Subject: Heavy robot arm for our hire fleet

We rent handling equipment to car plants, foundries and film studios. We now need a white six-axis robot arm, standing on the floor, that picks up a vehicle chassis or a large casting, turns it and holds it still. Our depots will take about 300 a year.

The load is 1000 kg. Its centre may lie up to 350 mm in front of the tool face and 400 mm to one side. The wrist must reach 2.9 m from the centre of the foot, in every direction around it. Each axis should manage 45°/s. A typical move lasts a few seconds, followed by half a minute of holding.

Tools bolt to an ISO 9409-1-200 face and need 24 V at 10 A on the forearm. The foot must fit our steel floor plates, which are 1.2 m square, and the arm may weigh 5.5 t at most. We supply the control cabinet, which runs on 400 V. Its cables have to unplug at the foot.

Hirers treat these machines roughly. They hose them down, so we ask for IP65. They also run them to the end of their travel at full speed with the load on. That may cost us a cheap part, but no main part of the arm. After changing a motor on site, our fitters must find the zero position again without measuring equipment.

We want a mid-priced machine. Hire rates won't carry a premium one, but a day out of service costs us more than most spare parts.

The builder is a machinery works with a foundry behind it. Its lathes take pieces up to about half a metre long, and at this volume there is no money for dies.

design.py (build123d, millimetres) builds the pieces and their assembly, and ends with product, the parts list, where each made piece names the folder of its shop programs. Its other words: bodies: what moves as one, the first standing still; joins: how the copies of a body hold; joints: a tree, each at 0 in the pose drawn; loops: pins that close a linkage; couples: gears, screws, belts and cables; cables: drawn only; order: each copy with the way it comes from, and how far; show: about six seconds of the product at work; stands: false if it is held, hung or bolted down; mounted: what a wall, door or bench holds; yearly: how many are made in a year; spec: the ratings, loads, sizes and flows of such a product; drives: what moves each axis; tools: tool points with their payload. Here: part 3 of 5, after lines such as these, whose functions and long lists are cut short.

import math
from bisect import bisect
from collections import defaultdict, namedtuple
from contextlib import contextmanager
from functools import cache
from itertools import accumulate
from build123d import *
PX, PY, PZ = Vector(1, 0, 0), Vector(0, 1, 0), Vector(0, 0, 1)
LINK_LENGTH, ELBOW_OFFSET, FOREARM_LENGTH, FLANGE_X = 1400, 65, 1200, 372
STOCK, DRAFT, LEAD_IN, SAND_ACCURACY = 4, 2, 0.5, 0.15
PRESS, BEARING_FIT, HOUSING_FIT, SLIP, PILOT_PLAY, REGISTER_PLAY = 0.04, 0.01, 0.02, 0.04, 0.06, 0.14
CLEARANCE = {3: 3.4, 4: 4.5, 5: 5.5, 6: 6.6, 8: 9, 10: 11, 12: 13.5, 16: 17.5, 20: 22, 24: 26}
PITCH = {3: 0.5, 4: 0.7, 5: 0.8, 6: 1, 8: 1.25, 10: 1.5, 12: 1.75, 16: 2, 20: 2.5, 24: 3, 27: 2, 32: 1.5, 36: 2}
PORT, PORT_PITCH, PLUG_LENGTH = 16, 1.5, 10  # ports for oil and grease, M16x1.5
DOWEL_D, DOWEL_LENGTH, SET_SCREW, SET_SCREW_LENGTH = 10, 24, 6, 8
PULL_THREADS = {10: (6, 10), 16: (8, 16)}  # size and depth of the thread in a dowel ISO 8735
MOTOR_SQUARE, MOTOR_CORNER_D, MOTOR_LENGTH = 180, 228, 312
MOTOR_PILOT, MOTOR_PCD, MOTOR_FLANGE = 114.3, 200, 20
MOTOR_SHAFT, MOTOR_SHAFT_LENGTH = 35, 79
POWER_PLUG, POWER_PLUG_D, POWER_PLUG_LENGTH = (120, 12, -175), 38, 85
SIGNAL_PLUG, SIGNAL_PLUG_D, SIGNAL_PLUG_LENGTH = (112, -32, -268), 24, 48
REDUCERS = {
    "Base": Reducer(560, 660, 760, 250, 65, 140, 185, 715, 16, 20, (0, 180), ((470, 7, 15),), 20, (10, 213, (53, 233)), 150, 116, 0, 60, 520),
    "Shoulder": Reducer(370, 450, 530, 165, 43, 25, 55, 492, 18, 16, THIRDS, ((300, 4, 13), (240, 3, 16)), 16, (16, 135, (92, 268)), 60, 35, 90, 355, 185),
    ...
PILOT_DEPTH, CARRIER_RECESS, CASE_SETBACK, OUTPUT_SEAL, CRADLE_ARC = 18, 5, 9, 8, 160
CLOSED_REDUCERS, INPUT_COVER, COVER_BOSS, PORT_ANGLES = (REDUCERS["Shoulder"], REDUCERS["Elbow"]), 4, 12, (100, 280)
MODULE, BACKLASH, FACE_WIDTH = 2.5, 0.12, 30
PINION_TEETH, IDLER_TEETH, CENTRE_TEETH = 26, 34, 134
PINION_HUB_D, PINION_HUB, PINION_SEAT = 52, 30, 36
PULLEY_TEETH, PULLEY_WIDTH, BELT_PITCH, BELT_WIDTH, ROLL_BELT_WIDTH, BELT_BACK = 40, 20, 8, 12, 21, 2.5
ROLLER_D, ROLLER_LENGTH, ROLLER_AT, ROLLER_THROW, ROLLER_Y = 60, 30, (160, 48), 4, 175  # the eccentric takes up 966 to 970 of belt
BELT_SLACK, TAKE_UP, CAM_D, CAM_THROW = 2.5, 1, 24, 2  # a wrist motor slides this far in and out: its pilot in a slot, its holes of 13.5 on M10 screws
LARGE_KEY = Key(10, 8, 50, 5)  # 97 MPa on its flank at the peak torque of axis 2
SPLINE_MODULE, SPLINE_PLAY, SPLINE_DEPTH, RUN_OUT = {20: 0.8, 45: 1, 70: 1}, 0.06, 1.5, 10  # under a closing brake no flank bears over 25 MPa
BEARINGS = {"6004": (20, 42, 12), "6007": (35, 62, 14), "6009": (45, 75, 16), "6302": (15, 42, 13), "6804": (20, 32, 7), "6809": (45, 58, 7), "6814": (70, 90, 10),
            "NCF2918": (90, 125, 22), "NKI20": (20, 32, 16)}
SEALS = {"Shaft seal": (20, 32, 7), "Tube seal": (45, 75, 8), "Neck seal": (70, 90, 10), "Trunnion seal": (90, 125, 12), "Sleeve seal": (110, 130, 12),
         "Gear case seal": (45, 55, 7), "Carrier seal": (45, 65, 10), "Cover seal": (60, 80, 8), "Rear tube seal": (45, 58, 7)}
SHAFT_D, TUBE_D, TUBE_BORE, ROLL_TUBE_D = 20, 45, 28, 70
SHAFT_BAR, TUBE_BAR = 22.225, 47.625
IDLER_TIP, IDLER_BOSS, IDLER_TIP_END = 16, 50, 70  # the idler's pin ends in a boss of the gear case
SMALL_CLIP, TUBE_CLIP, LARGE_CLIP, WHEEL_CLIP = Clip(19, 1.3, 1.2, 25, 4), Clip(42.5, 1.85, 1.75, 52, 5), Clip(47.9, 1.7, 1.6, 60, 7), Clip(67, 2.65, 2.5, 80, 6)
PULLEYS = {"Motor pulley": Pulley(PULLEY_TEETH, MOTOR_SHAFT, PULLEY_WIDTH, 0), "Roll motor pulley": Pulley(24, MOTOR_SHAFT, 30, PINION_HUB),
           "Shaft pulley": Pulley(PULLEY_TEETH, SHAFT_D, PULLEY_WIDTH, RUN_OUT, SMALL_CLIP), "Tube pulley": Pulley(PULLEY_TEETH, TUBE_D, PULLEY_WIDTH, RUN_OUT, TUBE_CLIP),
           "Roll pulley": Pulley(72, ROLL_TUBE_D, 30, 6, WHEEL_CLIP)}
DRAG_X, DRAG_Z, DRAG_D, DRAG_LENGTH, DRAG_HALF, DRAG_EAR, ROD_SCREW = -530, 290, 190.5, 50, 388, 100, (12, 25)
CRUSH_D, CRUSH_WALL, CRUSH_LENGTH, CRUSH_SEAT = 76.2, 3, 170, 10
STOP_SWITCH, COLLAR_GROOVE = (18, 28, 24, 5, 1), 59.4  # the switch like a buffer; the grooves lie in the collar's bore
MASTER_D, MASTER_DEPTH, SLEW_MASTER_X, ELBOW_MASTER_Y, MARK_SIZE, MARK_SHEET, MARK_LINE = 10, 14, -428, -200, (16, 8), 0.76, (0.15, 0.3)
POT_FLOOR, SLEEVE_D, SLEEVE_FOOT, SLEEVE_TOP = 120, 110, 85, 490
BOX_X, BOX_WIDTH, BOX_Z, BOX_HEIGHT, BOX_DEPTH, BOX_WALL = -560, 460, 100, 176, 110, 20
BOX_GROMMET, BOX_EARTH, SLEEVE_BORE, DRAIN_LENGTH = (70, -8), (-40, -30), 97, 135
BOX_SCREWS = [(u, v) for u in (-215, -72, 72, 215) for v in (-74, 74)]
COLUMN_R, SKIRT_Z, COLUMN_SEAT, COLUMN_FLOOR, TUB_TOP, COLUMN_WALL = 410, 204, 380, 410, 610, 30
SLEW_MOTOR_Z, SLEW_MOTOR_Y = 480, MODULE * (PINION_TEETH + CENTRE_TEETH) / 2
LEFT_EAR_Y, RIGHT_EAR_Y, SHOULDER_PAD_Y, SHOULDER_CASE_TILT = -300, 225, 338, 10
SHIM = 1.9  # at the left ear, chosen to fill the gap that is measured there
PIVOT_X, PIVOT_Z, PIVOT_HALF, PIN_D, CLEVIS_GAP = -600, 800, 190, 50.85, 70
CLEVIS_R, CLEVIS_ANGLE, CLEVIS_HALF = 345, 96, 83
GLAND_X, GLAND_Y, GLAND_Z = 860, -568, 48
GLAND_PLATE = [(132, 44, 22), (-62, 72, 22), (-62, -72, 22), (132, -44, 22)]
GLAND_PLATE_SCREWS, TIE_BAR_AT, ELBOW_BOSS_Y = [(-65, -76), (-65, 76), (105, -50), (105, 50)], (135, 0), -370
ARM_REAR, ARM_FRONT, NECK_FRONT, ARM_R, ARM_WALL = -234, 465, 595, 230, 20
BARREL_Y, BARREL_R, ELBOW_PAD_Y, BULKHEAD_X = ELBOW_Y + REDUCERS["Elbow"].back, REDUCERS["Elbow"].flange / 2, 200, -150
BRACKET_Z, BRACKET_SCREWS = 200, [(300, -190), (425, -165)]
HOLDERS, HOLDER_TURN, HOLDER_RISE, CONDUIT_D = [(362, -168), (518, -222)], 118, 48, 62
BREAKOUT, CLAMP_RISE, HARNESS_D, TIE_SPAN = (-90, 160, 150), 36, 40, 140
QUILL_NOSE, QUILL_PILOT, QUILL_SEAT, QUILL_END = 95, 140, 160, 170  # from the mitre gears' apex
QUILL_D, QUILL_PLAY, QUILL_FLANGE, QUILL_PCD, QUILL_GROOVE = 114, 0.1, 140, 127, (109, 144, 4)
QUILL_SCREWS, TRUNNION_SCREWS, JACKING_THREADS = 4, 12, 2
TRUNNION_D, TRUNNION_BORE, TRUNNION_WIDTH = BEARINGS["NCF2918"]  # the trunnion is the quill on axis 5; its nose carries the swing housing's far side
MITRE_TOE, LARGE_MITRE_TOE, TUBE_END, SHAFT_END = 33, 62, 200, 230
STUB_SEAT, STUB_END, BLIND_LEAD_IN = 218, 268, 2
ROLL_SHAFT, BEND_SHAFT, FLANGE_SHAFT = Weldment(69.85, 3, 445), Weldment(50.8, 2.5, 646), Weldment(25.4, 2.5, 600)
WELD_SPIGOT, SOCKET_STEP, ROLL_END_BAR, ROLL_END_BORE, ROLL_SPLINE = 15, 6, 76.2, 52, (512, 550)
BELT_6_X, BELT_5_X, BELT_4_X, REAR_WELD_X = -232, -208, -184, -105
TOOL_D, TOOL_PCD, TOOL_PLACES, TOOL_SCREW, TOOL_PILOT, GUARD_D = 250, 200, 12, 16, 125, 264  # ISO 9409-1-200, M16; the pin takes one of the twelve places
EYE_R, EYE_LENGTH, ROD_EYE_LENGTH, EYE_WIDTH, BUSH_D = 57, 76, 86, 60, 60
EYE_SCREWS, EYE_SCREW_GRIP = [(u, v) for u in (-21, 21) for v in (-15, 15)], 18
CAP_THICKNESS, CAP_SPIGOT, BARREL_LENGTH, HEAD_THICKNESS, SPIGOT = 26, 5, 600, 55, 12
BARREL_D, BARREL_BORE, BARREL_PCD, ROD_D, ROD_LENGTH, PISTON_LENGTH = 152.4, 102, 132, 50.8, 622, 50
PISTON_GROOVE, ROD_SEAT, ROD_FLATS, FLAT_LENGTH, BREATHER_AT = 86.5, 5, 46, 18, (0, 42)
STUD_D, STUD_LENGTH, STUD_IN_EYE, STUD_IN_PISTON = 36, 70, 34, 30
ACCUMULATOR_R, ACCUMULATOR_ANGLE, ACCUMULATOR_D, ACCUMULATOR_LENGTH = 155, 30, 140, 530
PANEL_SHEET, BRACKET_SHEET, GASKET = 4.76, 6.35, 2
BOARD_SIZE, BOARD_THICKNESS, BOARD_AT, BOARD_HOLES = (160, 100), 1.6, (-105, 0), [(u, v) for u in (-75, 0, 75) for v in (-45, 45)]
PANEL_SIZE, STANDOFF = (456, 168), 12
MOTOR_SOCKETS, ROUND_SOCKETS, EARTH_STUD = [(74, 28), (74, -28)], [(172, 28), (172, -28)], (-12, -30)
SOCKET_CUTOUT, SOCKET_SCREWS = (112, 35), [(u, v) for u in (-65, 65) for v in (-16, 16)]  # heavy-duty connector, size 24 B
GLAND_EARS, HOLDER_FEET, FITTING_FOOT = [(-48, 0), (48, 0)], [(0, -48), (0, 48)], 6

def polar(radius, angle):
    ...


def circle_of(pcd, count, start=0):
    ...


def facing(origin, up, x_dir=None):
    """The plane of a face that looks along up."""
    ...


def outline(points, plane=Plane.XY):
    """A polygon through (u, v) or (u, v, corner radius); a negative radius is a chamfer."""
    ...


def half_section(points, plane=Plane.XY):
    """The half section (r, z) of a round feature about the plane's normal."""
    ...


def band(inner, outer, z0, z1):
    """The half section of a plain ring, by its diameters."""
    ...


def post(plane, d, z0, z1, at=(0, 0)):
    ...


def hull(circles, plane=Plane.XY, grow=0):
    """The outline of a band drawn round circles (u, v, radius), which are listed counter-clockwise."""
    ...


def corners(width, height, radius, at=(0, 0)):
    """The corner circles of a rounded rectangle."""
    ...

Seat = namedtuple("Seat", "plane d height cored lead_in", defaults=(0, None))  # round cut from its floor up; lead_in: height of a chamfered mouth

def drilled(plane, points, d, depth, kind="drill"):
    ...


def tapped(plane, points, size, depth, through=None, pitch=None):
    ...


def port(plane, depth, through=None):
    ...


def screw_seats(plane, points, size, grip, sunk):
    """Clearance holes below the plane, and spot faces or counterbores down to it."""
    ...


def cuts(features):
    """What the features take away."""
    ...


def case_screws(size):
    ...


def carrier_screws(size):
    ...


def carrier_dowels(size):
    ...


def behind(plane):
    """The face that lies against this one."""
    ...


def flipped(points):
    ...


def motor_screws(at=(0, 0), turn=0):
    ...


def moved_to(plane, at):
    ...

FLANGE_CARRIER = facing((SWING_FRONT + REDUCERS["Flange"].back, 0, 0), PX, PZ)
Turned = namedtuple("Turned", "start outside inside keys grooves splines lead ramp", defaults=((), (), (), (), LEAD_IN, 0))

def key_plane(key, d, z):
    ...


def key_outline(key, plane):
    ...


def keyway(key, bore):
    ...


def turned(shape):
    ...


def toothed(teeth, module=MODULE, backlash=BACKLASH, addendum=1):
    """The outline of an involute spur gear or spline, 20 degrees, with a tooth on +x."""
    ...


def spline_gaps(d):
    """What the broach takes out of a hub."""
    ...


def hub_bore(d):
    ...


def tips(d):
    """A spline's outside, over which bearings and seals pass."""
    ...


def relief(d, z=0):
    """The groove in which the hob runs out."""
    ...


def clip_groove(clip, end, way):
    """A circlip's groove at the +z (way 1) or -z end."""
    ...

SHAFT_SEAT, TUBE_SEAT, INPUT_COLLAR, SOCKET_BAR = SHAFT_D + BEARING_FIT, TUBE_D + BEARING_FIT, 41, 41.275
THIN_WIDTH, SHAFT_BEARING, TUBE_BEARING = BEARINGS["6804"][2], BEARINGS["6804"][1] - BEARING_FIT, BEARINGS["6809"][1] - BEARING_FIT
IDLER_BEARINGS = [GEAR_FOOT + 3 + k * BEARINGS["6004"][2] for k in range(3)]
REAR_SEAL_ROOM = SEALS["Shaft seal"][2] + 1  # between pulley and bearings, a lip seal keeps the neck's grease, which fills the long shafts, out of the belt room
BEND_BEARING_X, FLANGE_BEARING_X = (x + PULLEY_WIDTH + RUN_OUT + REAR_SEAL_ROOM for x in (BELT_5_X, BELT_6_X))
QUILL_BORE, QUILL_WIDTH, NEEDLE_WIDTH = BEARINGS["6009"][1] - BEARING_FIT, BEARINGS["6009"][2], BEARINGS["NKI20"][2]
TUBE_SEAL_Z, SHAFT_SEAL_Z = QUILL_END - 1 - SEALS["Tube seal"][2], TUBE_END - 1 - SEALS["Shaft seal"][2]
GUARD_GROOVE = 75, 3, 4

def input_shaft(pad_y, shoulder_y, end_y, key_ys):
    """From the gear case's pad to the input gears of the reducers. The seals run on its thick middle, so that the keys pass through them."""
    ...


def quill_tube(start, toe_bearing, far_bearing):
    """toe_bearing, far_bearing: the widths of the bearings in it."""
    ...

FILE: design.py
def rear_end(pulley, start, seat, steps, inside=()):
    """The end of a long shaft that carries this pulley; seat: the width of its seal and bearings."""
    _, d, width, hub, clip = PULLEYS[pulley]
    shoulder = start + width + hub
    return Turned(start, [(tips(d), shoulder), (d + BEARING_FIT, shoulder + seat), *steps], inside,
                  grooves=[clip_groove(clip, start, -1), relief(d, shoulder - RUN_OUT)], splines=[(d, start, shoulder - RUN_OUT)])


def pin(half):
    grooves = [(LARGE_CLIP.groove, z, LARGE_CLIP.width) for z in (-half - 0.1 - LARGE_CLIP.width, half + 0.1)]
    return Turned(-half - LARGE_CLIP.end, [(ROD_D, half + LARGE_CLIP.end)], grooves=grooves)


def weld_end(shaft):
    return shaft.tube - 2 * shaft.wall - SLIP, REAR_WELD_X + WELD_SPIGOT


def socket(shaft, outside, spline, length, lead=LEAD_IN):
    start = shaft.front - SOCKET_STEP
    return Turned(start, [(outside, start + length)], [(shaft.tube + SLIP, shaft.front), (hub_bore(spline), start + length)], lead=lead)


def gear_blank(teeth, bore, hub=()):
    outside = [*hub, (MODULE * (teeth + 2), (hub[-1][1] if hub else 0) + FACE_WIDTH)]
    return Turned(0, outside, [(bore, outside[-1][1])])


def guard_tube(outside, bore):
    """Its ends are plugged into the covers of both shoulder reducers, each on an O-ring."""
    half, end = (RIGHT_EAR_Y - LEFT_EAR_Y) / 2 - REDUCERS["Shoulder"].length - INPUT_COVER - 0.5, SEALS["Cover seal"][1] - REGISTER_PLAY
    d, inset, width = GUARD_GROOVE
    return Turned(-half, [(end, COVER_BOSS - half), (outside, half - COVER_BOSS), (end, half)], [(bore, half)], grooves=[(d, inset - half, width), (d, half - inset - width, width)])


def quill_body(nose, pilot):
    return Turned(QUILL_NOSE, [(nose, QUILL_PILOT), (pilot, QUILL_SEAT), (QUILL_FLANGE, QUILL_END)],
                  [(QUILL_BORE, QUILL_NOSE + QUILL_WIDTH), (QUILL_BORE - 6 + BEARING_FIT, TUBE_SEAL_Z - QUILL_WIDTH), (QUILL_BORE, QUILL_END)], grooves=[QUILL_GROOVE])


QUILL_TUBE = quill_tube(MITRE_TOE, THIN_WIDTH, NEEDLE_WIDTH)
TURNED = {
    "pinion": gear_blank(PINION_TEETH, MOTOR_SHAFT, [(INPUT_COLLAR, 2), (PINION_HUB_D, PINION_HUB)]),
    "idler": gear_blank(IDLER_TEETH, BEARINGS["6004"][1] - BEARING_FIT),
    "centre_gear": gear_blank(CENTRE_TEETH, REDUCERS["Base"].input - 10),
    "idler_pin": Turned(-24, [(SHAFT_D + PRESS / 2, 0), (25.4, IDLER_BEARINGS[0]), (SHAFT_SEAT, IDLER_BOSS - 3), (IDLER_TIP - SLIP, IDLER_TIP_END)],
                        grooves=[(SMALL_CLIP.groove, IDLER_BEARINGS[2], SMALL_CLIP.width)]),
    "shoulder_shaft": input_shaft(SHOULDER_PAD_Y, 118, -104, (-73, 5)),
    "elbow_shaft": input_shaft(ELBOW_PAD_Y, -62, -123, (-95,)),
    "guard_tube": guard_tube(82.55, 66.675),
    "cable_sleeve": Turned(SLEEVE_FOOT, [(SLEEVE_D - REGISTER_PLAY, POT_FLOOR), (114.3, SLEEVE_TOP - 60), (SLEEVE_D, SLEEVE_TOP)], [(SLEEVE_BORE, SLEEVE_TOP)]),
    "quill": quill_body(TRUNNION_D + BEARING_FIT, QUILL_D - QUILL_PLAY),
    "trunnion_quill": quill_body(TRUNNION_D + PRESS, QUILL_D + BEARING_FIT),
    "quill_tube": QUILL_TUBE._replace(grooves=[*QUILL_TUBE.grooves, clip_groove(TUBE_CLIP, TUBE_END, 1)]),
    "stub_tube": quill_tube(LARGE_MITRE_TOE, NEEDLE_WIDTH, THIN_WIDTH)._replace(lead=BLIND_LEAD_IN),
    "quill_shaft": Turned(-QUILL_NOSE - BEARINGS["6302"][2],
                          [(BEARINGS["6302"][0] + BEARING_FIT, -QUILL_NOSE), (tips(SHAFT_D), -LARGE_MITRE_TOE), (SHAFT_SEAT, MITRE_TOE + THIN_WIDTH),
                           (SHAFT_BAR, SHAFT_SEAL_Z - NEEDLE_WIDTH), (SHAFT_SEAT, TUBE_END), (tips(SHAFT_D), SHAFT_END)],
                          grooves=[relief(SHAFT_D, -LARGE_MITRE_TOE - RUN_OUT), relief(SHAFT_D, TUBE_END), clip_groove(SMALL_CLIP, SHAFT_END, 1)],
                          splines=[(SHAFT_D, -QUILL_NOSE, -LARGE_MITRE_TOE - RUN_OUT), (SHAFT_D, TUBE_END + RUN_OUT, SHAFT_END)]),
    "stub_shaft": Turned(MITRE_TOE, [(tips(SHAFT_D), LARGE_MITRE_TOE), (SHAFT_SEAT, LARGE_MITRE_TOE + NEEDLE_WIDTH), (SHAFT_BAR, SHAFT_SEAL_Z - THIN_WIDTH),
                                     (SHAFT_SEAT, STUB_SEAT), (tips(SHAFT_D), STUB_END)], grooves=[relief(SHAFT_D, LARGE_MITRE_TOE - RUN_OUT), relief(SHAFT_D, STUB_SEAT)],
                         splines=[(SHAFT_D, MITRE_TOE, LARGE_MITRE_TOE - RUN_OUT), (SHAFT_D, STUB_SEAT + RUN_OUT, STUB_END)], lead=BLIND_LEAD_IN),
    "roll_rear_end": rear_end("Roll pulley", BELT_4_X, BEARINGS["6814"][2], [(ROLL_END_BAR, REAR_WELD_X), weld_end(ROLL_SHAFT)],
                              [(TUBE_BEARING, BEND_BEARING_X + 2 * THIN_WIDTH), (ROLL_END_BORE + 2, REAR_WELD_X + WELD_SPIGOT)]),
    "roll_front_end": Turned(ROLL_SHAFT.front - WELD_SPIGOT, [(weld_end(ROLL_SHAFT)[0], ROLL_SHAFT.front), (ROLL_END_BAR, ARM_FRONT),
                                                              (ROLL_TUBE_D + BEARING_FIT, ROLL_SPLINE[0] - RUN_OUT), (tips(ROLL_TUBE_D), ROLL_SPLINE[1])],
                             [(ROLL_END_BORE, ROLL_SPLINE[1])], grooves=[relief(ROLL_TUBE_D, ROLL_SPLINE[0] - RUN_OUT)], splines=[(ROLL_TUBE_D, *ROLL_SPLINE)], lead=BLIND_LEAD_IN),
    "bend_rear_end": rear_end("Tube pulley", BELT_5_X, REAR_SEAL_ROOM + 2 * THIN_WIDTH, [(TUBE_BAR, BEND_BEARING_X + 17), (BEND_SHAFT.tube, REAR_WELD_X), weld_end(BEND_SHAFT)],
                              [(SHAFT_BEARING, FLANGE_BEARING_X + 2 * THIN_WIDTH), (TUBE_BORE, REAR_WELD_X + WELD_SPIGOT)]),
    "bend_socket": socket(BEND_SHAFT, 57.15, TUBE_D, 68),
    "flange_rear_end": rear_end("Shaft pulley", BELT_6_X, REAR_SEAL_ROOM + 2 * THIN_WIDTH, [(23.5, FLANGE_BEARING_X + 17), (FLANGE_SHAFT.tube, REAR_WELD_X), weld_end(FLANGE_SHAFT)]),
    "flange_socket": socket(FLANGE_SHAFT, SOCKET_BAR, SHAFT_D, 66, BLIND_LEAD_IN),
    "tool_flange": Turned(-CARRIER_RECESS, [(TOOL_D, FLANGE_X - FLANGE_CARRIER.origin.X)]),
    "guard_ring": Turned(-CARRIER_RECESS, [(GUARD_D, 15)], [(TOOL_D - 2 * PRESS, 15)]),
    "clevis_pin": pin(CLEVIS_HALF),
    "pivot_pin": pin(PIVOT_HALF),
    "stop_rod": Turned(-DRAG_HALF, [(ROD_D, DRAG_HALF)]),
    "stop_collar": Turned(-DRAG_LENGTH / 2, [(DRAG_D, DRAG_LENGTH / 2)], [(ROD_D + 0.1, DRAG_LENGTH / 2)],
                          grooves=[(COLLAR_GROOVE - 20, z, 6.5) for z in (-16, 9.5)]),  # a groove is cut 20 wide in diameter, here out of the bore
    "balancer_cap": Turned(0, [(BARREL_D, CAP_THICKNESS), (BARREL_BORE - PILOT_PLAY, CAP_THICKNESS + CAP_SPIGOT)]),
    "piston": Turned(0, [(BARREL_BORE - 0.1, PISTON_LENGTH)], grooves=[(PISTON_GROOVE, 22, 6.3)]),
}


def set_screw_hole(bore, outside, z):
    """A thread through a hub, opposite its keyway."""
    return tapped(facing((-outside / 2, 0, z), -PX), [(0, 0)], SET_SCREW, (outside - bore) / 2 + 3)


PINION_SET_SCREW = set_screw_hole(MOTOR_SHAFT, PINION_HUB_D, PINION_HUB / 2)


def spur_gear(name, teeth, key=None, holes=()):
    blank = TURNED[name]
    top = blank.outside[-1][1]
    with BuildPart() as gear:
        add(turned(blank))
        with BuildSketch(Plane.XY.offset(top - FACE_WIDTH)):
            Circle(MODULE * (teeth + 4) / 2)
            add(toothed(teeth), mode=Mode.SUBTRACT)
        extrude(amount=FACE_WIDTH, mode=Mode.SUBTRACT)
        if key:
            extrude(keyway(key, blank.inside[0][0]), top, mode=Mode.SUBTRACT)
        if holes:
            add(cuts(holes), mode=Mode.SUBTRACT)
    return gear.part


def make_pinion():
    return spur_gear("pinion", PINION_TEETH, LARGE_KEY, PINION_SET_SCREW)


def make_idler():
    return spur_gear("idler", IDLER_TEETH)


def make_centre_gear():
    return spur_gear("centre_gear", CENTRE_TEETH, LARGE_KEY)


def make_idler_pin():
    """Held at both ends: the 5.6 kN of the peak torque bear on its two seats with 5 and 10 MPa."""
    return turned(TURNED["idler_pin"])


def make_shoulder_shaft():
    return turned(TURNED["shoulder_shaft"])


def make_elbow_shaft():
    return turned(TURNED["elbow_shaft"])


def make_guard_tube():
    """It closes the grease room of axis 2, and keeps the cables off the input shaft."""
    return turned(TURNED["guard_tube"])


def make_cable_sleeve():
    return turned(TURNED["cable_sleeve"])


def make_quill_tube():
    return turned(TURNED["quill_tube"])


def make_stub_tube():
    return turned(TURNED["stub_tube"])


def make_quill_shaft():
    return turned(TURNED["quill_shaft"])


def make_stub_shaft():
    return turned(TURNED["stub_shaft"])


def make_roll_rear_end():
    return turned(TURNED["roll_rear_end"])


def make_roll_front_end():
    return turned(TURNED["roll_front_end"])


def make_bend_rear_end():
    return turned(TURNED["bend_rear_end"])


def make_flange_rear_end():
    return turned(TURNED["flange_rear_end"])


def make_guard_ring():
    return turned(TURNED["guard_ring"])


def make_clevis_pin():
    return turned(TURNED["clevis_pin"])


def make_pivot_pin():
    return turned(TURNED["pivot_pin"])


def make_stop_rod():
    return turned(TURNED["stop_rod"])


def make_crush_tube():
    with BuildPart() as tube:
        revolve(band(CRUSH_D - 2 * CRUSH_WALL, CRUSH_D, 0, CRUSH_LENGTH))
    return tube.part


def make_stop_collar():
    return turned(TURNED["stop_collar"])


PISTON_HOLES = [*tapped(Plane.XY.offset(PISTON_LENGTH - ROD_SEAT), [(0, 0)], STUD_D, STUD_IN_PISTON + 3, STUD_IN_PISTON + 7), *drilled(behind(Plane.XY), circle_of(68, 2), 12, 14)]


def make_piston():
    """Its thread is blind, so no oil passes through it; the two holes behind take a pin spanner."""
    with BuildPart() as piston:
        add(turned(TURNED["piston"]))
        add(post(Plane.XY.offset(PISTON_LENGTH), ROD_D + SLIP, -ROD_SEAT, 0), mode=Mode.SUBTRACT)
        add(cuts(PISTON_HOLES), mode=Mode.SUBTRACT)
    return piston.part


def splined_socket(name, bore):
    with BuildPart() as piece:
        add(turned(TURNED[name]))
        extrude(spline_gaps(bore), FOREARM_LENGTH, mode=Mode.SUBTRACT)
    return piece.part


def make_bend_socket():
    return splined_socket("bend_socket", TUBE_D)


def make_flange_socket():
    return splined_socket("flange_socket", SHAFT_D)


def shaft_tube(shaft):
    with BuildPart() as tube:
        revolve(band(shaft.tube - 2 * shaft.wall, shaft.tube, REAR_WELD_X, shaft.front))
    return tube.part


def make_roll_tube():
    return shaft_tube(ROLL_SHAFT)


def make_bend_tube():
    return shaft_tube(BEND_SHAFT)


def make_flange_tube():
    return shaft_tube(FLANGE_SHAFT)


def quill_features(count=QUILL_SCREWS):
    return drilled(Plane.XY.offset(QUILL_END), circle_of(QUILL_PCD, count, 45), CLEARANCE[6], QUILL_END - QUILL_SEAT + 1)

def make_quill():
    with BuildPart() as quill:
        add(turned(TURNED["quill"]))
        add(cuts(quill_features()), mode=Mode.SUBTRACT)
    return quill.part


def trunnion_features():
    flange = QUILL_END - QUILL_SEAT
    return quill_features(TRUNNION_SCREWS) + tapped(Plane.XY.offset(QUILL_END), circle_of(QUILL_PCD, JACKING_THREADS), 6, flange + 2 * PITCH[6])


def make_trunnion_quill():
    """Its pilot is tight in the fork, and passes on the load of the swing housing; two jacking threads draw it out."""
    with BuildPart() as quill:
        add(turned(TURNED["trunnion_quill"]))
        add(cuts(trunnion_features()), mode=Mode.SUBTRACT)
    return quill.part


TOOL_FACE = Plane.XY.offset(TURNED["tool_flange"].outside[0][1])
TOOL_SCREW_SUNK, TOOL_RECESS = 17, 8


def flange_mounting_holes():
    size = REDUCERS["Flange"]
    return [*screw_seats(TOOL_FACE.offset(-TOOL_SCREW_SUNK), carrier_screws(size), size.row_screw, TOOL_FACE.origin.Z - TOOL_SCREW_SUNK, TOOL_SCREW_SUNK),
            *drilled(behind(Plane.XY), flipped(carrier_dowels(size)), DOWEL_D, 13, "ream")]


def tool_holes():
    """Eleven M16 of class 10.9 hold the tool with 14 kN m of friction, against the 8.7 of the drive's peak."""
    pin_at, *threads = circle_of(TOOL_PCD, TOOL_PLACES)
    return [*drilled(TOOL_FACE, threads, 22, 0.5, "flat"), *tapped(TOOL_FACE, threads, TOOL_SCREW, 19, 22), *drilled(TOOL_FACE, [pin_at], 12, 14, "ream")]


def make_tool_flange():
    with BuildPart() as flange:
        add(turned(TURNED["tool_flange"]))
        add(post(Plane.XY, REDUCERS["Flange"].carrier, -CARRIER_RECESS, 0), mode=Mode.SUBTRACT)
        add(post(TOOL_FACE, TOOL_PILOT, -TOOL_RECESS, 0), mode=Mode.SUBTRACT)  # ISO 9409-1-200
        add(cuts(flange_mounting_holes() + tool_holes()), mode=Mode.SUBTRACT)
    return flange.part


# ---------------------------------------------------------------- Balancer

BARREL_SCREWS = circle_of(BARREL_PCD, 8)
BARREL_BORE_LINE = [(BARREL_BORE / 2 + flare, z) for flare, z in ((0.25, 0), (0, 2), (0, BARREL_LENGTH - 2), (0.25, BARREL_LENGTH))]  # lead-ins; the piston goes in through a fitting sleeve
ACCUMULATORS = [polar(ACCUMULATOR_R, side * ACCUMULATOR_ANGLE) for side in (-1, 1)]
HEAD_LOBE, PASSAGE_R, PASSAGE_Z, PORT_FLAT, PORT_STUD = 30, 42, 40, 3, 12
VESSEL_PORT, VESSEL_STUD = 27, 16  # the accumulators' ports are M27x2, the others M16x1.5, all to ISO 9974-1
# The gland's rooms are (diameter, from, to): the bush lies in the oil, the seal in a closed groove with a gap of 0.08 behind it, the wiper outside
ROD_BUSH, ROD_SEAL, ROD_WIPER, ROD_LAND = (57, -SPIGOT, 18), (63.5, 23, 35), (60.3, 48, HEAD_THICKNESS), ROD_D + 0.15
FACE_GROOVE, RELIEF_AT = (106, 114, 2.3), polar(105, ACCUMULATOR_ANGLE)  # the O-ring lies in the screwed face, where no gap opens
HEAD_OUTLINE = [(0, 0, BARREL_D / 2 + 1), *[(*at, HEAD_LOBE) for at in ACCUMULATORS]]
PASSAGE_MOUTHS = [Plane((*polar(ACCUMULATOR_R + HEAD_LOBE - PORT_FLAT, side * ACCUMULATOR_ANGLE), PASSAGE_Z), PZ, (*polar(1, side * ACCUMULATOR_ANGLE), 0)) for side in (-1, 1)]
EYE_BORE = Seat(Plane.XY.offset(-EYE_WIDTH / 2), BUSH_D, EYE_WIDTH, 0, EYE_WIDTH)
EYE_THREADS, ROD_EYE_THREAD = tapped(facing((EYE_LENGTH, 0, 0), PX), EYE_SCREWS, 12, 25), tapped(facing((ROD_EYE_LENGTH, 0, 0), PX), [(0, 0)], STUD_D, STUD_IN_EYE + 5)


def eye_outline(length):
    return [(0, 0, EYE_R), (length - 8, -28, 8), (length - 8, 28, 8)]


def pin_eye(length, threads):
    with BuildPart() as eye:
        extrude(hull(eye_outline(length)), EYE_WIDTH / 2, both=True)
        add(cuts([EYE_BORE, *threads]), mode=Mode.SUBTRACT)
    return eye.part


def make_balancer_eye():
    return pin_eye(EYE_LENGTH, EYE_THREADS)


def make_rod_eye():
    return pin_eye(ROD_EYE_LENGTH, ROD_EYE_THREAD)


def barrel_features():
    return [hole for end in (behind(Plane.XY), Plane.XY.offset(BARREL_LENGTH)) for hole in tapped(end, BARREL_SCREWS, 10, 28)]


def make_balancer_barrel():
    with BuildPart() as barrel:
        revolve(half_section([*BARREL_BORE_LINE, (BARREL_D / 2, BARREL_LENGTH), (BARREL_D / 2, 0)]))
        add(cuts(barrel_features()), mode=Mode.SUBTRACT)
    return barrel.part


def rod_features():
    return [hole for end in (behind(Plane.XY), Plane.XY.offset(ROD_LENGTH)) for hole in tapped(end, [(0, 0)], STUD_D, STUD_LENGTH - STUD_IN_PISTON + 4)]


def make_piston_rod():
    with BuildPart() as rod:
        Cylinder(ROD_D / 2, ROD_LENGTH, align=(Align.CENTER, Align.CENTER, Align.MIN))
        add(cuts(rod_features()), mode=Mode.SUBTRACT)
        with PolarLocations(ROD_FLATS / 2, 2), Locations((0, 0, ROD_LENGTH)):  # spanner flats, which stay outside the wiper
            Box(ROD_D, ROD_D, FLAT_LENGTH, align=(Align.MIN, Align.CENTER, Align.MAX), mode=Mode.SUBTRACT)
    return rod.part


def cap_features():
    """The eye's screws go in from inside; the breather vents the room behind the piston."""
    outer, through = behind(Plane.XY), CAP_THICKNESS + CAP_SPIGOT
    return [*screw_seats(Plane.XY.offset(EYE_SCREW_GRIP), EYE_SCREWS, 12, EYE_SCREW_GRIP, through - EYE_SCREW_GRIP),
            *tapped(outer, [BREATHER_AT], 8, 12, through + 1), *drilled(Plane.XY.offset(CAP_THICKNESS), BARREL_SCREWS, CLEARANCE[10], CAP_THICKNESS + 1)]


def make_balancer_cap():
    with BuildPart() as cap:
        add(turned(TURNED["balancer_cap"]))
        add(cuts(cap_features()), mode=Mode.SUBTRACT)
    return cap.part


def head_features():
    """Rod guide, and the oil's way from the barrel to both accumulators and the relief valve."""
    inner, spigot, bush, wiper = behind(Plane.XY), behind(Plane.XY.offset(-SPIGOT)), ROD_BUSH[2] - ROD_BUSH[1], ROD_WIPER[2] - ROD_WIPER[1]
    features = [Seat(inner.offset(-HEAD_THICKNESS), ROD_LAND, SPIGOT + HEAD_THICKNESS), Seat(spigot.offset(-bush), ROD_BUSH[0], bush, ROD_LAND, bush),
                Seat(Plane.XY.offset(ROD_WIPER[1]), ROD_WIPER[0], wiper, ROD_LAND, wiper),
                *drilled(inner, BARREL_SCREWS, CLEARANCE[10], HEAD_THICKNESS + 1), *tapped(inner, ACCUMULATORS, VESSEL_PORT, VESSEL_STUD + 4),
                *drilled(inner, ACCUMULATORS, 12, PASSAGE_Z), *port(moved_to(inner, RELIEF_AT), PORT_STUD + 3), *drilled(inner, [RELIEF_AT], 8, PASSAGE_Z),
                *drilled(spigot, [polar(PASSAGE_R, side * ACCUMULATOR_ANGLE) for side in (-1, 1)], 12, SPIGOT + PASSAGE_Z + 6)]
    for mouth in PASSAGE_MOUTHS:
        features += [*drilled(mouth, [(0, 0)], 11, ACCUMULATOR_R + HEAD_LOBE - PORT_FLAT - PASSAGE_R), *port(mouth, PORT_STUD + 3)]
    return features


def make_balancer_head():
    with BuildPart() as head:
        extrude(hull(HEAD_OUTLINE), HEAD_THICKNESS)
        with BuildSketch(*PASSAGE_MOUTHS):  # flats for the ports' seals
            Rectangle(2 * HEAD_THICKNESS, HEAD_LOBE)
        extrude(amount=PORT_FLAT + 1, mode=Mode.SUBTRACT)
        add(post(Plane.XY, BARREL_BORE - PILOT_PLAY, -SPIGOT, 0))
        revolve(band(*FACE_GROOVE[:2], 0, FACE_GROOVE[2]), mode=Mode.SUBTRACT)
        add(post(Plane.XY, *ROD_SEAL), mode=Mode.SUBTRACT)
        add(cuts(head_features()), mode=Mode.SUBTRACT)
    return head.part


# ---------------------------------------------------------------- Sheet pieces and the board

def placed(points, at, turn=0):
    return [tuple(Vector(at) + Vector(p).rotate(Axis.Z, turn))[:2] for p in points]


Sheet = namedtuple("Sheet", "thickness outline holes windows threads", defaults=((), ()))
SHEETS = {
    "conduit_plate": Sheet(BRACKET_SHEET, GLAND_PLATE, [(CLEARANCE[10], GLAND_PLATE_SCREWS), (50, [(0, -GLAND_Z), (0, GLAND_Z)])], (),
                           [*[(6, placed(GLAND_EARS, (0, side * GLAND_Z))) for side in (-1, 1)], (10, [TIE_BAR_AT])]),
    "conduit_bracket": Sheet(BRACKET_SHEET, [(566, -197, 18), (405, -138, 18), (298, -192, 20), (472, -248, 18)], [(CLEARANCE[10], BRACKET_SCREWS)], (),
                             [(6, placed(HOLDER_FEET, at, HOLDER_TURN)) for at in HOLDERS]),
    "connector_panel": Sheet(PANEL_SHEET, corners(*PANEL_SIZE, 10), [(CLEARANCE[6], BOX_SCREWS), (4.2, placed(BOARD_HOLES, BOARD_AT)), (20.2, ROUND_SOCKETS)],
                             [corners(*SOCKET_CUTOUT, 2, at) for at in MOTOR_SOCKETS], [*[(4, placed(SOCKET_SCREWS, at)) for at in MOTOR_SOCKETS], (6, [EARTH_STUD])]),
    "panel_gasket": Sheet(GASKET, corners(*PANEL_SIZE, 10), [(CLEARANCE[6], BOX_SCREWS)], [corners(BOX_WIDTH - 60, BOX_HEIGHT - 56, 12)]),
    "shoulder_shim": Sheet(SHIM, [(0, 0, REDUCERS["Shoulder"].carrier / 2 - 1)], [(CLEARANCE[16], carrier_screws(REDUCERS["Shoulder"]) + carrier_dowels(REDUCERS["Shoulder"]))]),
    "zero_mark": Sheet(MARK_SHEET, corners(*MARK_SIZE, 1), []),
}


def flat_piece(sheet):
    with BuildPart() as piece:
        with BuildSketch():
            add(hull(sheet.outline))
            for window in sheet.windows:
                add(hull(window), mode=Mode.SUBTRACT)
            for d, points in (*sheet.holes, *sheet.threads):
                with Locations(points):
                    Circle(d / 2, mode=Mode.SUBTRACT)
        extrude(amount=sheet.thickness)
    return piece.part


def make_conduit_plate():
    return flat_piece(SHEETS["conduit_plate"])


def make_conduit_bracket():
    return flat_piece(SHEETS["conduit_bracket"])


def make_connector_panel():
    return flat_piece(SHEETS["connector_panel"])


def make_panel_gasket():
    return flat_piece(SHEETS["panel_gasket"])


def make_shoulder_shim():
    return flat_piece(SHEETS["shoulder_shim"])


def make_zero_mark():
    with BuildPart() as mark:
        add(flat_piece(SHEETS["zero_mark"]))
        with BuildSketch(Plane.XY.offset(MARK_SHEET)):
            Rectangle(MARK_SIZE[0], MARK_LINE[0])
        extrude(amount=-MARK_LINE[1], mode=Mode.SUBTRACT)
    return mark.part


def make_resolver_board():
    with BuildPart() as board:
        with BuildSketch():
            Rectangle(*BOARD_SIZE)
            with Locations(BOARD_HOLES):
                Circle(1.6, mode=Mode.SUBTRACT)
        extrude(amount=BOARD_THICKNESS)
    return board.part


# ---------------------------------------------------------------- Bought: servo motor

def notched(square, plane):
    """The motor's section: a square with a notch at each corner for the screws."""
    half, notch = square / 2, MOTOR_PCD / 2 / math.sqrt(2) - 13
    quarter = [(half, notch - 5), (half - 5, notch), (notch, notch, 10), (notch, half - 5), (notch - 5, half)]
    return outline([(*placed([p[:2]], (0, 0), 90 * k)[0], *p[2:]) for k in range(4) for p in quarter], plane)


def make_motor_stator():
    lid = 12 - MOTOR_LENGTH
    with BuildPart() as motor:
        with BuildSketch():
            Rectangle(MOTOR_SQUARE, MOTOR_SQUARE)
            Circle(MOTOR_CORNER_D / 2, mode=Mode.INTERSECT)
            with Locations(motor_screws()):
                Circle(CLEARANCE[12] / 2, mode=Mode.SUBTRACT)
        extrude(amount=-MOTOR_FLANGE)
        for square, z0, z1 in ((MOTOR_SQUARE - 2, lid + 2, -MOTOR_FLANGE), (MOTOR_SQUARE - 6, lid, lid + 2), (MOTOR_SQUARE - 2, -MOTOR_LENGTH, lid)):
            extrude(notched(square, Plane.XY.offset(z0)), z1 - z0)
        add(post(Plane.XY, MOTOR_PILOT - SLIP, 0, 3.2))
        revolve(half_section([(0, -MOTOR_LENGTH), (44, -MOTOR_LENGTH), (44, -MOTOR_LENGTH - 3), (20, -MOTOR_LENGTH - 3), (20, -MOTOR_LENGTH - 20, 3), (0, -MOTOR_LENGTH - 20)]))
        for (x, y, z), d in ((POWER_PLUG, POWER_PLUG_D), (SIGNAL_PLUG, SIGNAL_PLUG_D)):  # angled sockets
            extrude(hull([(x, y, d / 2 + 2), (70, y, d / 2 + 2)], Plane.XY.offset(z)), -d - 4)
            add(post(Plane.XY, 20, z - 12, z, (x, y)), mode=Mode.SUBTRACT)
        with Locations(behind(Plane.XY.offset(-MOTOR_LENGTH))), PolarLocations(88, 4, 30):  # the lid's screws
            add(make_screw(6, 10))
        add([post(facing((0, 0, lid + 32), side, PZ), 14, 76, MOTOR_SQUARE, (0, 34)) for side in (PY, -PX, -PY)], mode=Mode.SUBTRACT)  # for lifting eyes
        shaft = MOTOR_SHAFT / 2 + SLIP
        revolve(half_section([(0, lid + 4), (35, lid + 4), (35, -262), (65, -262), (65, -208), (shaft, -208), (shaft, -190), (48, -190), (48, -30), (shaft, -30), (shaft, 5), (0, 5)]),
                mode=Mode.SUBTRACT)  # rooms of resolver, brake and rotor
    return motor.part


def make_motor_rotor():
    shaft = (MOTOR_SHAFT + BEARING_FIT) / 2  # k6
    with BuildPart() as rotor:
        revolve(half_section([(0, -290), (shaft, -290), (shaft, -189.9), (47, -189.9), (47, -30.1), (shaft, -30.1), (shaft, MOTOR_SHAFT_LENGTH - 1),
                              (shaft - 1, MOTOR_SHAFT_LENGTH), (0, MOTOR_SHAFT_LENGTH)]))
        key = LARGE_KEY._replace(length=63)
        extrude(key_outline(key, key_plane(key, MOTOR_SHAFT, 44)), key.height)
    return rotor.part


@cache
def make_ring(inner, outer, length):
    with BuildPart() as ring:
        revolve(band(inner, outer, 0, length))
        if min(outer - inner, length) > 3:
            chamfer(ring.edges().filter_by(GeomType.CIRCLE), 0.4)
    return ring.part


@cache
def make_plug(d, length):
    with BuildPart() as plug:
        revolve(half_section([(0, -9), (10, -9), (10, 0), (d / 2 + 1, 0), (d / 2 + 1, length / 3), (d / 2 - 1, length / 3), (d / 2 - 1, length - 10), (d / 3, length), (0, length)]))
    return plug.part


# ---------------------------------------------------------------- Bought: two-stage cycloidal reducers; teeth and pins aren't drawn

def levels(size):
    """From the carrier's face back: front bearing, discs, rear bearing, its collar, and the spur wheels."""
    rest = size.length - size.discs
    front, bearing = max(round(0.19 * rest), CASE_SETBACK + OUTPUT_SEAL + 1), round(0.215 * rest)
    return [-depth for depth in accumulate((front, bearing, size.discs, bearing, round(0.165 * rest)))]


def journal(size):
    return round(0.9 * size.carrier)


def race(size):
    return round(0.6 * size.carrier + 0.4 * size.body)


def crank_places(size):
    return [polar(0.3 * size.carrier, angle) for angle in (60, 180, 300)]


def carrier_posts(size, grow):
    """The three posts and three crankshafts that pass through the discs."""
    with BuildSketch() as sketch:
        with PolarLocations(0.35 * size.carrier, 3):
            SlotCenterToCenter(0.2 * size.carrier, 0.11 * size.carrier + grow, 90)
        with Locations(crank_places(size)):
            Circle(0.06 * size.carrier + grow / 100)
    return sketch.sketch


def grease_ports(size):
    """In the flange's rim, between two screws: one to fill and one to drain."""
    return [Plane((*polar(size.flange / 2 - 0.5, angle), -(size.front + size.back) / 2), PZ, (*polar(1, angle), 0)) for angle in PORT_ANGLES if size in CLOSED_REDUCERS]


def case_threads(size):
    return [hole for mouth in grease_ports(size) for hole in port(mouth.offset(1), PLUG_LENGTH + 4, PLUG_LENGTH + 6)]


def make_reducer_case(size):
    _, discs, rear, _, _ = levels(size)
    bore, pins, pilot, tail = race(size) / 2, size.carrier / 2 + 2, (size.body - REGISTER_PLAY) / 2, -size.back - PILOT_DEPTH
    cover = -size.length - INPUT_COVER
    with BuildPart() as case:
        revolve(half_section([(bore, -CASE_SETBACK), (pilot, -CASE_SETBACK, 2), (pilot, -size.front), (size.flange / 2, -size.front, 2), (size.flange / 2, -size.back, 2),
                              (pilot, -size.back), (pilot, tail + 1), (pilot - 7, tail), (pilot - 7, -size.length), (bore, -size.length), (bore, rear), (pins, rear),
                              (pins, discs), (bore, discs)]))
        if size.hub > 20:  # input cover
            revolve(half_section([(size.input / 2 + 1, -size.length), (bore + 5, -size.length), (bore - 3, cover), (size.input / 2 + 1, cover)]))
        if size in CLOSED_REDUCERS:
            seat = SEALS["Cover seal"][1] / 2
            revolve(half_section([(seat, cover), (seat + 8, cover), (seat + 8, cover - COVER_BOSS, 3), (seat, cover - COVER_BOSS, -1)]))
            add(cuts(case_threads(size)), mode=Mode.SUBTRACT)
            for mouth, angle in zip(grease_ports(size), PORT_ANGLES):  # each port leads to the discs
                knee, end = Vector(*polar(pilot - 15, angle), mouth.origin.Z), Vector(*polar(pins - 4, angle), (discs + rear) / 2)
                add([post(Plane(knee, z_dir=to - knee), d, -d / 3, (to - knee).length) for d, to in ((10, mouth.origin), (8, end))], mode=Mode.SUBTRACT)
        elif size.hub > 20:  # windows for the oil of the swing housing
            add([post(Plane.XY, 20, cover, -size.length, at) for at in circle_of(race(size) - 30, 6)], mode=Mode.SUBTRACT)
        revolve(band(size.body - 5, size.body + 1, -size.back - 10, -size.back - 6), mode=Mode.SUBTRACT)
        add(cuts(drilled(Plane.XY.offset(-size.front), case_screws(size), CLEARANCE[size.screw], size.back - size.front)), mode=Mode.SUBTRACT)
    return case.part


def carrier_threads(size):
    return [] if size is REDUCERS["Roll"] else tapped(Plane.XY, carrier_screws(size), size.row_screw, 2 * size.row_screw)


def make_reducer_carrier(size):
    front, discs, rear, collar, wheels = levels(size)
    rim, seat, hollow = (size.carrier - PILOT_PLAY) / 2, (journal(size) - PILOT_PLAY) / 2, size.input / 2 + SLIP
    with BuildPart() as carrier:
        revolve(half_section([(hollow, 0), (rim, 0, 1), (rim, front + SLIP), (seat, front + SLIP), (seat, discs), (hollow, discs)]))
        revolve(half_section([(hollow, rear), (seat, rear), (seat, collar - SLIP), (rim, collar - SLIP), (rim, wheels), (hollow, wheels)]))
        extrude(Plane.XY.offset(rear) * carrier_posts(size, 0), discs - rear)
        add([post(Plane.XY, d, z0, z1, at) for at in crank_places(size) for d, z0, z1 in ((30, wheels - 3, wheels), (0.6 * size.carrier - size.input - 1, 2 - size.length, wheels - 3))])
        revolve(band(size.input, size.input + 13, wheels + 6 - SLIP, wheels + 14 + SLIP), mode=Mode.SUBTRACT)
        add(cuts(drilled(Plane.XY, carrier_dowels(size), size.dowels[0], 1.4 * size.dowels[0]) + carrier_threads(size)), mode=Mode.SUBTRACT)
        if size in CLOSED_REDUCERS:
            _, outside, width = SEALS["Carrier seal"]
            add(cuts([Seat(Plane.XY.offset(-width - 1), outside, width + 1, 0, width + 1)]), mode=Mode.SUBTRACT)
        if not carrier_threads(size):  # the through-bolt type, with room for the quill
            add(cuts(drilled(Plane.XY, carrier_screws(size), CLEARANCE[size.row_screw], -wheels) + drilled(Plane.XY, [(0, 0)], QUILL_FLANGE + 10, 4)), mode=Mode.SUBTRACT)
    return carrier.part


def make_reducer_disc(size):
    _, discs, rear, _, _ = levels(size)
    with BuildPart() as disc:
        with BuildSketch():
            with Locations((1.5, 0)):
                Circle(size.carrier / 2)
            Circle(size.input / 2 + 4, mode=Mode.SUBTRACT)
            add(carrier_posts(size, 8), mode=Mode.SUBTRACT)
        extrude(amount=(discs - rear) / 2 - 1)
    return disc.part


def make_reducer_input(size):
    wheels, splined = levels(size)[-1], size.bore in SPLINE_MODULE
    with BuildPart() as gear:
        revolve(band(hub_bore(size.bore) if splined else size.bore + SLIP, size.input, -size.length - size.hub, wheels + 18))
        revolve(band(size.input - 2, size.input + 12, wheels + 6, wheels + 14))
        if size.hub:
            extrude(spline_gaps(size.bore) if splined else keyway(LARGE_KEY, size.bore), -2 * size.length, mode=Mode.SUBTRACT)
            if size is REDUCERS["Elbow"]:  # its bore is blind, so that no grease passes along the key
                add(post(Plane.XY, size.input - 2, wheels, wheels + 18))
        else:  # the hollow type: a sleeve rises through the carrier to the centre gear
            revolve(band(size.bore + SLIP, size.input, wheels, CENTRE_GEAR_Z))
            revolve(band(size.bore + SLIP, size.input - 10 + PRESS, CENTRE_GEAR_Z, CENTRE_GEAR_Z + FACE_WIDTH))
            key = LARGE_KEY._replace(length=28)
            extrude(key_outline(key, key_plane(key, size.input - 10, CENTRE_GEAR_Z + FACE_WIDTH / 2)), key.height)
    return gear.part


CENTRE_GEAR_Z = SLEW_MOTOR_Z - PINION_SEAT - PINION_HUB - FACE_WIDTH - COLUMN_SEAT


def make_main_bearing(size):
    front, discs, *_ = levels(size)
    return make_ring(journal(size), race(size), front - discs)


def make_output_seal(size):
    return make_ring(size.carrier, race(size), OUTPUT_SEAL)


# ---------------------------------------------------------------- Bought: mitre gears, pulleys, belts, bearings

def mitre_hub(bore, back=QUILL_NOSE):
    """Its set screw bears in the spline's run-out groove."""
    return relief(bore)[0], bore + 18, back - RUN_OUT / 2


def pulley_d(teeth):
    return round(teeth * BELT_PITCH / math.pi - 1.6, 1)


# Shaft, outside and height at the set screw
HUBS = {"Pinion": (MOTOR_SHAFT, PINION_HUB_D, PINION_HUB / 2), "Motor pulley": (MOTOR_SHAFT, pulley_d(PULLEY_TEETH), PULLEY_WIDTH / 2),
        "Roll motor pulley": (MOTOR_SHAFT, PINION_HUB_D, -PINION_HUB / 2),
        "Small tube mitre": mitre_hub(TUBE_D), "Large tube mitre": mitre_hub(TUBE_D), "Small shaft mitre": mitre_hub(SHAFT_D, LARGE_MITRE_TOE)}


def make_mitre(size, bore, start, back, set_screw=True):
    """A straight mitre gear: its apex is the origin, and a tooth lies on +x."""
    cone = size.module * size.teeth / math.sqrt(2)
    toe, base = 1 - size.face / cone, cone * math.cos(math.radians(20))
    spot = lambda height, scale=1: ((cone + height) * scale / math.sqrt(2), (cone - height) * scale / math.sqrt(2))
    involute = lambda r: math.tan(math.acos(base / r)) - math.acos(base / r)
    half = lambda r: (math.pi * size.module / 2 - 2 * BACKLASH) / (2 * cone) + involute(cone) - involute(r)
    flank = [(r * math.cos(half(r)) - cone, r * math.sin(half(r))) for r in (cone + size.module * k for k in (-1.3, -0.6, 0, 0.5, 1))]
    heel = [Vector(spot(height)[0], side * width, spot(height)[1]) for side in (-1, 1) for height, width in flank[::-side]]
    root, hub = -1.2 * size.module, bore / 2 + 9
    dish = [(bore / 2 + 3, start), spot(root - 3, toe)] if start > spot(root - 3, toe)[1] else [(spot(root, toe)[0] - 0.5, start)]
    with BuildPart() as gear:
        revolve(half_section([(hub_bore(bore) / 2, start), *dish, spot(root, toe), spot(root), spot(root - 8), (hub, spot(root - 8)[1] + 4), (hub, back - 1), (bore / 2 + 1.7, back - 1),
                              (bore / 2 + 1.7, back), (hub_bore(bore) / 2, back)]))
        with PolarLocations(0, size.teeth):
            add(Solid.make_loft([Wire.make_polygon([p * scale for p in heel]) for scale in (toe + 0.01, 0.99)], ruled=True))
        extrude(spline_gaps(bore), back, mode=Mode.SUBTRACT)
        if set_screw:
            add(cuts(set_screw_hole(*mitre_hub(bore, back))), mode=Mode.SUBTRACT)
    return gear.part


def make_pulley(name):
    teeth, bore, width, hub, clip = PULLEYS[name]
    d, hole = pulley_d(teeth), hub_bore(bore) if clip else bore
    with BuildPart() as pulley:
        revolve(half_section([(hole / 2, 0), (d / 2, 0), (d / 2, width) if clip else (d / 2, width, -3.8), (hole / 2, width)]))  # a motor's pulley finds its belt with a cone
        with BuildSketch():
            with PolarLocations(d / 2 - 0.7, teeth):
                Circle(2.6)
        extrude(amount=width, mode=Mode.SUBTRACT)
        if clip:  # flanges, a hub that bears on the shaft's shoulder, and a recess for the circlip
            for z in (0, width - 3):
                revolve(band(d - 12, d + 8, z, z + 3))
            revolve(half_section([(hole / 2, -hub), (bore / 2 + 1.7, -hub), (bore / 2 + 1.7, 1 - hub), (bore / 2 + 4.5, 1 - hub), (bore / 2 + 4.5, 0), (hole / 2, 0)]))
            add(post(Plane.XY, clip.outside + 14, width - clip.end, width), mode=Mode.SUBTRACT)
            extrude(spline_gaps(bore), width, both=True, mode=Mode.SUBTRACT)
        else:
            if hub:
                revolve(band(bore, PINION_HUB_D, -hub, 0))
            extrude(keyway(LARGE_KEY, bore), width, both=True, mode=Mode.SUBTRACT)
            add(cuts(set_screw_hole(*HUBS[name])), mode=Mode.SUBTRACT)
    return pulley.part


def make_belt(centres, teeth=(PULLEY_TEETH, PULLEY_TEETH), width=BELT_WIDTH):
    wheels = [(x, 0, pulley_d(count) / 2 + SLIP) for x, count in zip((0, centres), teeth)]
    with BuildPart() as belt:
        extrude(hull(wheels, grow=BELT_BACK), width / 2, both=True)
        extrude(hull(wheels), width, both=True, mode=Mode.SUBTRACT)
    return belt.part


def pressed_in_belt(grow):
    """A side belt's outline, round both pulleys and under the tension roller."""
    pulley, roller, at = pulley_d(PULLEY_TEETH) / 2 + SLIP + grow, ROLLER_D / 2 + SLIP + BELT_BACK - grow, Vector(ROLLER_AT)
    square = Vector(polar(1, math.degrees(math.atan2(at.Y, at.X) + math.acos((pulley + roller) / at.length))))
    with BuildSketch() as belt:
        with BuildLine():
            Line((at.X, -pulley), (0, -pulley))
            ThreePointArc((0, -pulley), (-pulley, 0), square * pulley)
            Line(square * pulley, at - square * roller)
            RadiusArc(at - square * roller, at - PY * roller, -roller)
            mirror(about=Plane.YZ.offset(at.X))
        make_face()
    return belt.face()


def make_side_belt():
    back, teeth = pressed_in_belt(BELT_BACK), pressed_in_belt(0)
    with BuildPart() as belt:
        extrude(back, BELT_WIDTH / 2, both=True)
        extrude(teeth, BELT_WIDTH, both=True, mode=Mode.SUBTRACT)
    return belt.part


def make_tension_roller():
    """Its tyre runs on a ball bearing round the eccentric hub; drawn as one"""
    with BuildPart() as roller:
        add([post(Plane.XY, 28, 0, ROLLER_LENGTH, (-ROLLER_THROW, 0)), post(Plane.XY, ROLLER_D, 3, ROLLER_LENGTH - 3, (-ROLLER_THROW, 0))])
        add(post(Plane.XY, 10.5, 0, ROLLER_LENGTH), mode=Mode.SUBTRACT)
    return roller.part


def make_bearing(number, ring):
    bore, outside, width = BEARINGS[number]
    seat, way = (bore / 2, 1) if ring == "inner" else (outside / 2, -1)
    rim, balls = bore / 2 + 0.16 * (outside - bore) - way * 0.015, min(0.12 * (outside - bore), 1.4)
    with BuildPart() as piece:  # the inner ring carries the row of balls or needles, drawn as one ridge
        revolve(half_section([(seat + way * 0.4, 0), (rim, 0), (rim, 0.25 * width), (rim + balls, 0.4 * width), (rim + balls, 0.6 * width), (rim, 0.75 * width), (rim, width),
                              (seat + way * 0.4, width), (seat, width - 0.4), (seat, 0.4)]))
    return piece.part


# ---------------------------------------------------------------- Bought: fasteners, seals and fittings

@cache
def make_screw(size, length):
    head = {3: 5.5, 4: 7, 6: 10, 8: 13, 10: 16}.get(size, 1.5 * size)
    with BuildPart() as screw:
        revolve(half_section([(0, -length), (size / 2, -length), (size / 2, 0), (head / 2, 0), (head / 2, 0.9 * size), (head / 2 - 0.1 * size, size), (0, size)]))
        with BuildSketch(Plane.XY.offset(size)):
            RegularPolygon({3: 2.5, 4: 3, 6: 5, 20: 17}.get(size, size - 2) / 2, 6, major_radius=False)
        extrude(amount=-0.55 * size, mode=Mode.SUBTRACT)
    return screw.part


def make_earth_nut():
    with BuildPart() as nut:
        with BuildSketch():
            RegularPolygon(5, 6, major_radius=False)
            Circle(3, mode=Mode.SUBTRACT)
        extrude(amount=5.2)
    return nut.part


def make_grommet(d, cables):
    """A split rubber plug that seals a hole of this size and grips each cable."""
    with BuildPart() as grommet:
        add(post(Plane.XY, d + 3, -BOX_WALL, 0))
        add([post(Plane.XY, size, -BOX_WALL, 0, at) for size, *at in cables], mode=Mode.SUBTRACT)
    return grommet.part


def make_dowel(d, z0, z1):
    with BuildPart() as dowel:
        add(post(Plane.XY, d, z0, z1))
        chamfer(dowel.edges().filter_by(GeomType.CIRCLE), 0.8)
    return dowel.part


def make_pull_dowel(d, length):
    """It is drawn out by the thread in its outer end."""
    size, depth = PULL_THREADS[d]
    with BuildPart() as dowel:
        add(make_dowel(d, 0, length))
        add(cuts(tapped(Plane.XY.offset(length), [(0, 0)], size, depth)), mode=Mode.SUBTRACT)
    return dowel.part


def make_key(key):
    with BuildPart() as piece:
        extrude(key_outline(key, Plane.XY), key.height)
    return piece.part


def make_clip(clip):
    with BuildPart() as ring:
        revolve(band(clip.groove, clip.outside, 0, clip.thickness), revolution_arc=340)
    return ring.part


def make_o_ring(bore, cord):
    with BuildPart() as ring:
        Torus((bore + cord) / 2, cord / 2)
    return ring.part


def make_carrier_cap():
    _, outside, width = SEALS["Carrier seal"]
    with BuildPart() as cap:
        revolve(half_section([(0, width - 2), (outside / 2 - 2, width - 2), (outside / 2 - 2, 0), (outside / 2, 0, -0.4), (outside / 2, width), (0, width)]))
    return cap.part


def make_headless(d, length):
    """A set screw or screw plug."""
    with BuildPart() as plug:
        revolve(half_section([(0, -length), (d / 2, -length, -0.6), (d / 2, 0), (0, 0)]))
        with BuildSketch():
            RegularPolygon(d / 4, 6, major_radius=False)
        extrude(amount=-0.4 * length, mode=Mode.SUBTRACT)
    return plug.part


def make_studded(thread, length, d, height, edge):
    """A round body on a threaded stud: buffer, round socket, breather, valve, port plug."""
    with BuildPart() as piece:
        revolve(half_section([(0, -length), (thread / 2, -length), (thread / 2, 0), (d / 2, 0), (d / 2, height, edge), (0, height)]))
    return piece.part


def make_gauge():
    with BuildPart() as gauge:
        revolve(half_section([(0, -PORT_STUD), (PORT / 2, -PORT_STUD), (PORT / 2, 0), (11, 0), (11, 10), (25, 10), (25, 34, 3), (0, 34)]))
    return gauge.part


def make_cam_screw():
    with BuildPart() as cam:
        add([post(Plane.XY, 10, -14, 0), post(Plane.XY, CAM_D, 0, 14, (0, CAM_THROW))])
        with BuildSketch(Plane.XY.offset(14)):
            RegularPolygon(4, 6, major_radius=False)
        extrude(amount=-8, mode=Mode.SUBTRACT)
    return cam.part


def make_tie_bar():
    with BuildPart() as bar:
        add(make_studded(10, 6, 24, 34, 2))
        with Locations(facing((0, 0, 20), PY)):
            add(make_dowel(18, -105, 105))
    return bar.part


def make_accumulator():
    r, end = ACCUMULATOR_D / 2, ACCUMULATOR_LENGTH
    with BuildPart() as vessel:
        revolve(half_section([(5, -VESSEL_STUD), (VESSEL_PORT / 2, -VESSEL_STUD), (VESSEL_PORT / 2, 0), (20, 0), (20, 70), (r, 80, 36), (r, end - 20, 40), (14, end - 16), (14, end), (0, end), (0, end - 26),
                              (r - 7, end - 27, 33), (r - 7, 87, 29), (5, 76)]))
    return vessel.part


def make_accumulator_clamp():
    vessels = [(0, 0, BARREL_D / 2), *[(*at, ACCUMULATOR_D / 2) for at in ACCUMULATORS]]
    with BuildPart() as clamp:
        add([post(Plane.XY, 2 * r + 17, 0, 30, (u, v)) for u, v, r in vessels])
        add([post(Plane.XY, 2 * r, 0, 30, (u, v)) for u, v, r in vessels], mode=Mode.SUBTRACT)
    return clamp.part


def make_conduit_gland():
    with BuildPart() as gland:
        extrude(hull([(*GLAND_EARS[1], 14), (*GLAND_EARS[0], 14)]), FITTING_FOOT)
        add(post(Plane.XY, CONDUIT_D + 18, 0, 48))
        add(post(Plane.XY, 49, -36, 0))  # lines the holes in plate and link arm
        add(cuts(drilled(Plane.XY.offset(FITTING_FOOT), GLAND_EARS, CLEARANCE[6], FITTING_FOOT)), mode=Mode.SUBTRACT)
        revolve(half_section([(0, -36), (23.5, -36), (22, -26), (22, 12), (CONDUIT_D / 2 + 1, 12), (CONDUIT_D / 2 + 4, 48), (0, 48)]), mode=Mode.SUBTRACT)
    return gland.part


def make_conduit_holder():
    eye = facing((0, 0, HOLDER_RISE), PX)
    with BuildPart() as holder:
        extrude(hull(corners(32, 110, 6)), FITTING_FOOT)
        extrude(hull(corners(30, 50, 4)), 24)
        add([post(eye, CONDUIT_D + 18, -22, 22), post(eye, CONDUIT_D + 26, -22, -14), post(eye, CONDUIT_D + 26, 14, 22)])
        extrude(hull(corners(24, 24, 4, (0, CONDUIT_D / 2 + 10)), eye), 14, both=True)  # its catch
        add(post(eye, CONDUIT_D + 2, -22, 22), mode=Mode.SUBTRACT)
        add(cuts(drilled(Plane.XY.offset(FITTING_FOOT), HOLDER_FEET, CLEARANCE[6], FITTING_FOOT)), mode=Mode.SUBTRACT)
    return holder.part


def make_conduit_tie():
    with BuildPart() as tie:
        Box(TIE_SPAN, 22, 26)
        with Locations((-TIE_SPAN / 2, 0), (TIE_SPAN / 2, 0)):
            Cylinder(CONDUIT_D / 2 + 11, 30)
            Box(26, CONDUIT_D + 50, 30)  # the lugs of each clip
            Cylinder(CONDUIT_D / 2 - 0.5, 30, mode=Mode.SUBTRACT)
    return tie.part


def make_tool_socket():
    with BuildPart() as piece:
        revolve(half_section([(0, 0), (CONDUIT_D / 2 + 1, 0), (CONDUIT_D / 2 + 1, 22), (35, 22), (35, 50), (28, 56), (28, 110), (33, 110), (33, 146, 3), (24, 146), (24, 126), (0, 126)]))
    return piece.part


def make_harness_clamp():
    eye = facing((0, 0, CLAMP_RISE), PX)
    with BuildPart() as clamp:
        add(make_studded(10, 14, 26, 14, 1))
        add(post(eye, HARNESS_D + 16, -15, 15))
        add(post(eye, HARNESS_D, -15, 15), mode=Mode.SUBTRACT)
    return clamp.part


def make_motor_socket():
    with BuildPart() as piece:
        extrude(hull(corners(140, 44, 4)), 5)
        extrude(hull(corners(120, 43, 4)), 29)
        extrude(hull(corners(*SOCKET_CUTOUT, 3), grow=-0.5), -20)
        extrude(hull(corners(111, 34, 3), Plane.XY.offset(12)), 20, mode=Mode.SUBTRACT)
        add(cuts(drilled(Plane.XY.offset(5), SOCKET_SCREWS, CLEARANCE[4], 5)), mode=Mode.SUBTRACT)
    return piece.part


# ---------------------------------------------------------------- Where each copy goes, and in which order

# Screws are class 12.9 and go in with threadlocker. Fork and swing housing run in oil, the other gear rooms in fluid grease; each has a plug to fill and one to drain,
# and its flat joints and the screw heads in it get liquid gasket. The belt rooms and the hollows of column, link arm and arm are dry.
# bearing rings and guard ring are set with retaining compound besides. Keyed gears and pulleys go on at 100 C, which opens a bore of 35 by 0.03,
# so that no force passes through a motor's bearings; key and set screw hold them

PLACES, BODIES = defaultdict(list), defaultdict(list)
JOINS, JOINTS, COUPLES, DRIVES, CABLES, ORDERS, MOTORS = [], [], [], [], [], [[]], {}


def point(frame, *at):
    return [round(v, 3) for v in (frame * Pos(*at)).position]


def heading(frame, way=PZ):
    return [round(v, 6) for v in ((frame * Pos(way)).position - frame.position).normalized()]


def copy_of(piece, on, place):
    PLACES[piece].append(place)
    BODIES[on].append(f"{piece}-{len(PLACES[piece])}")
    return BODIES[on][-1]
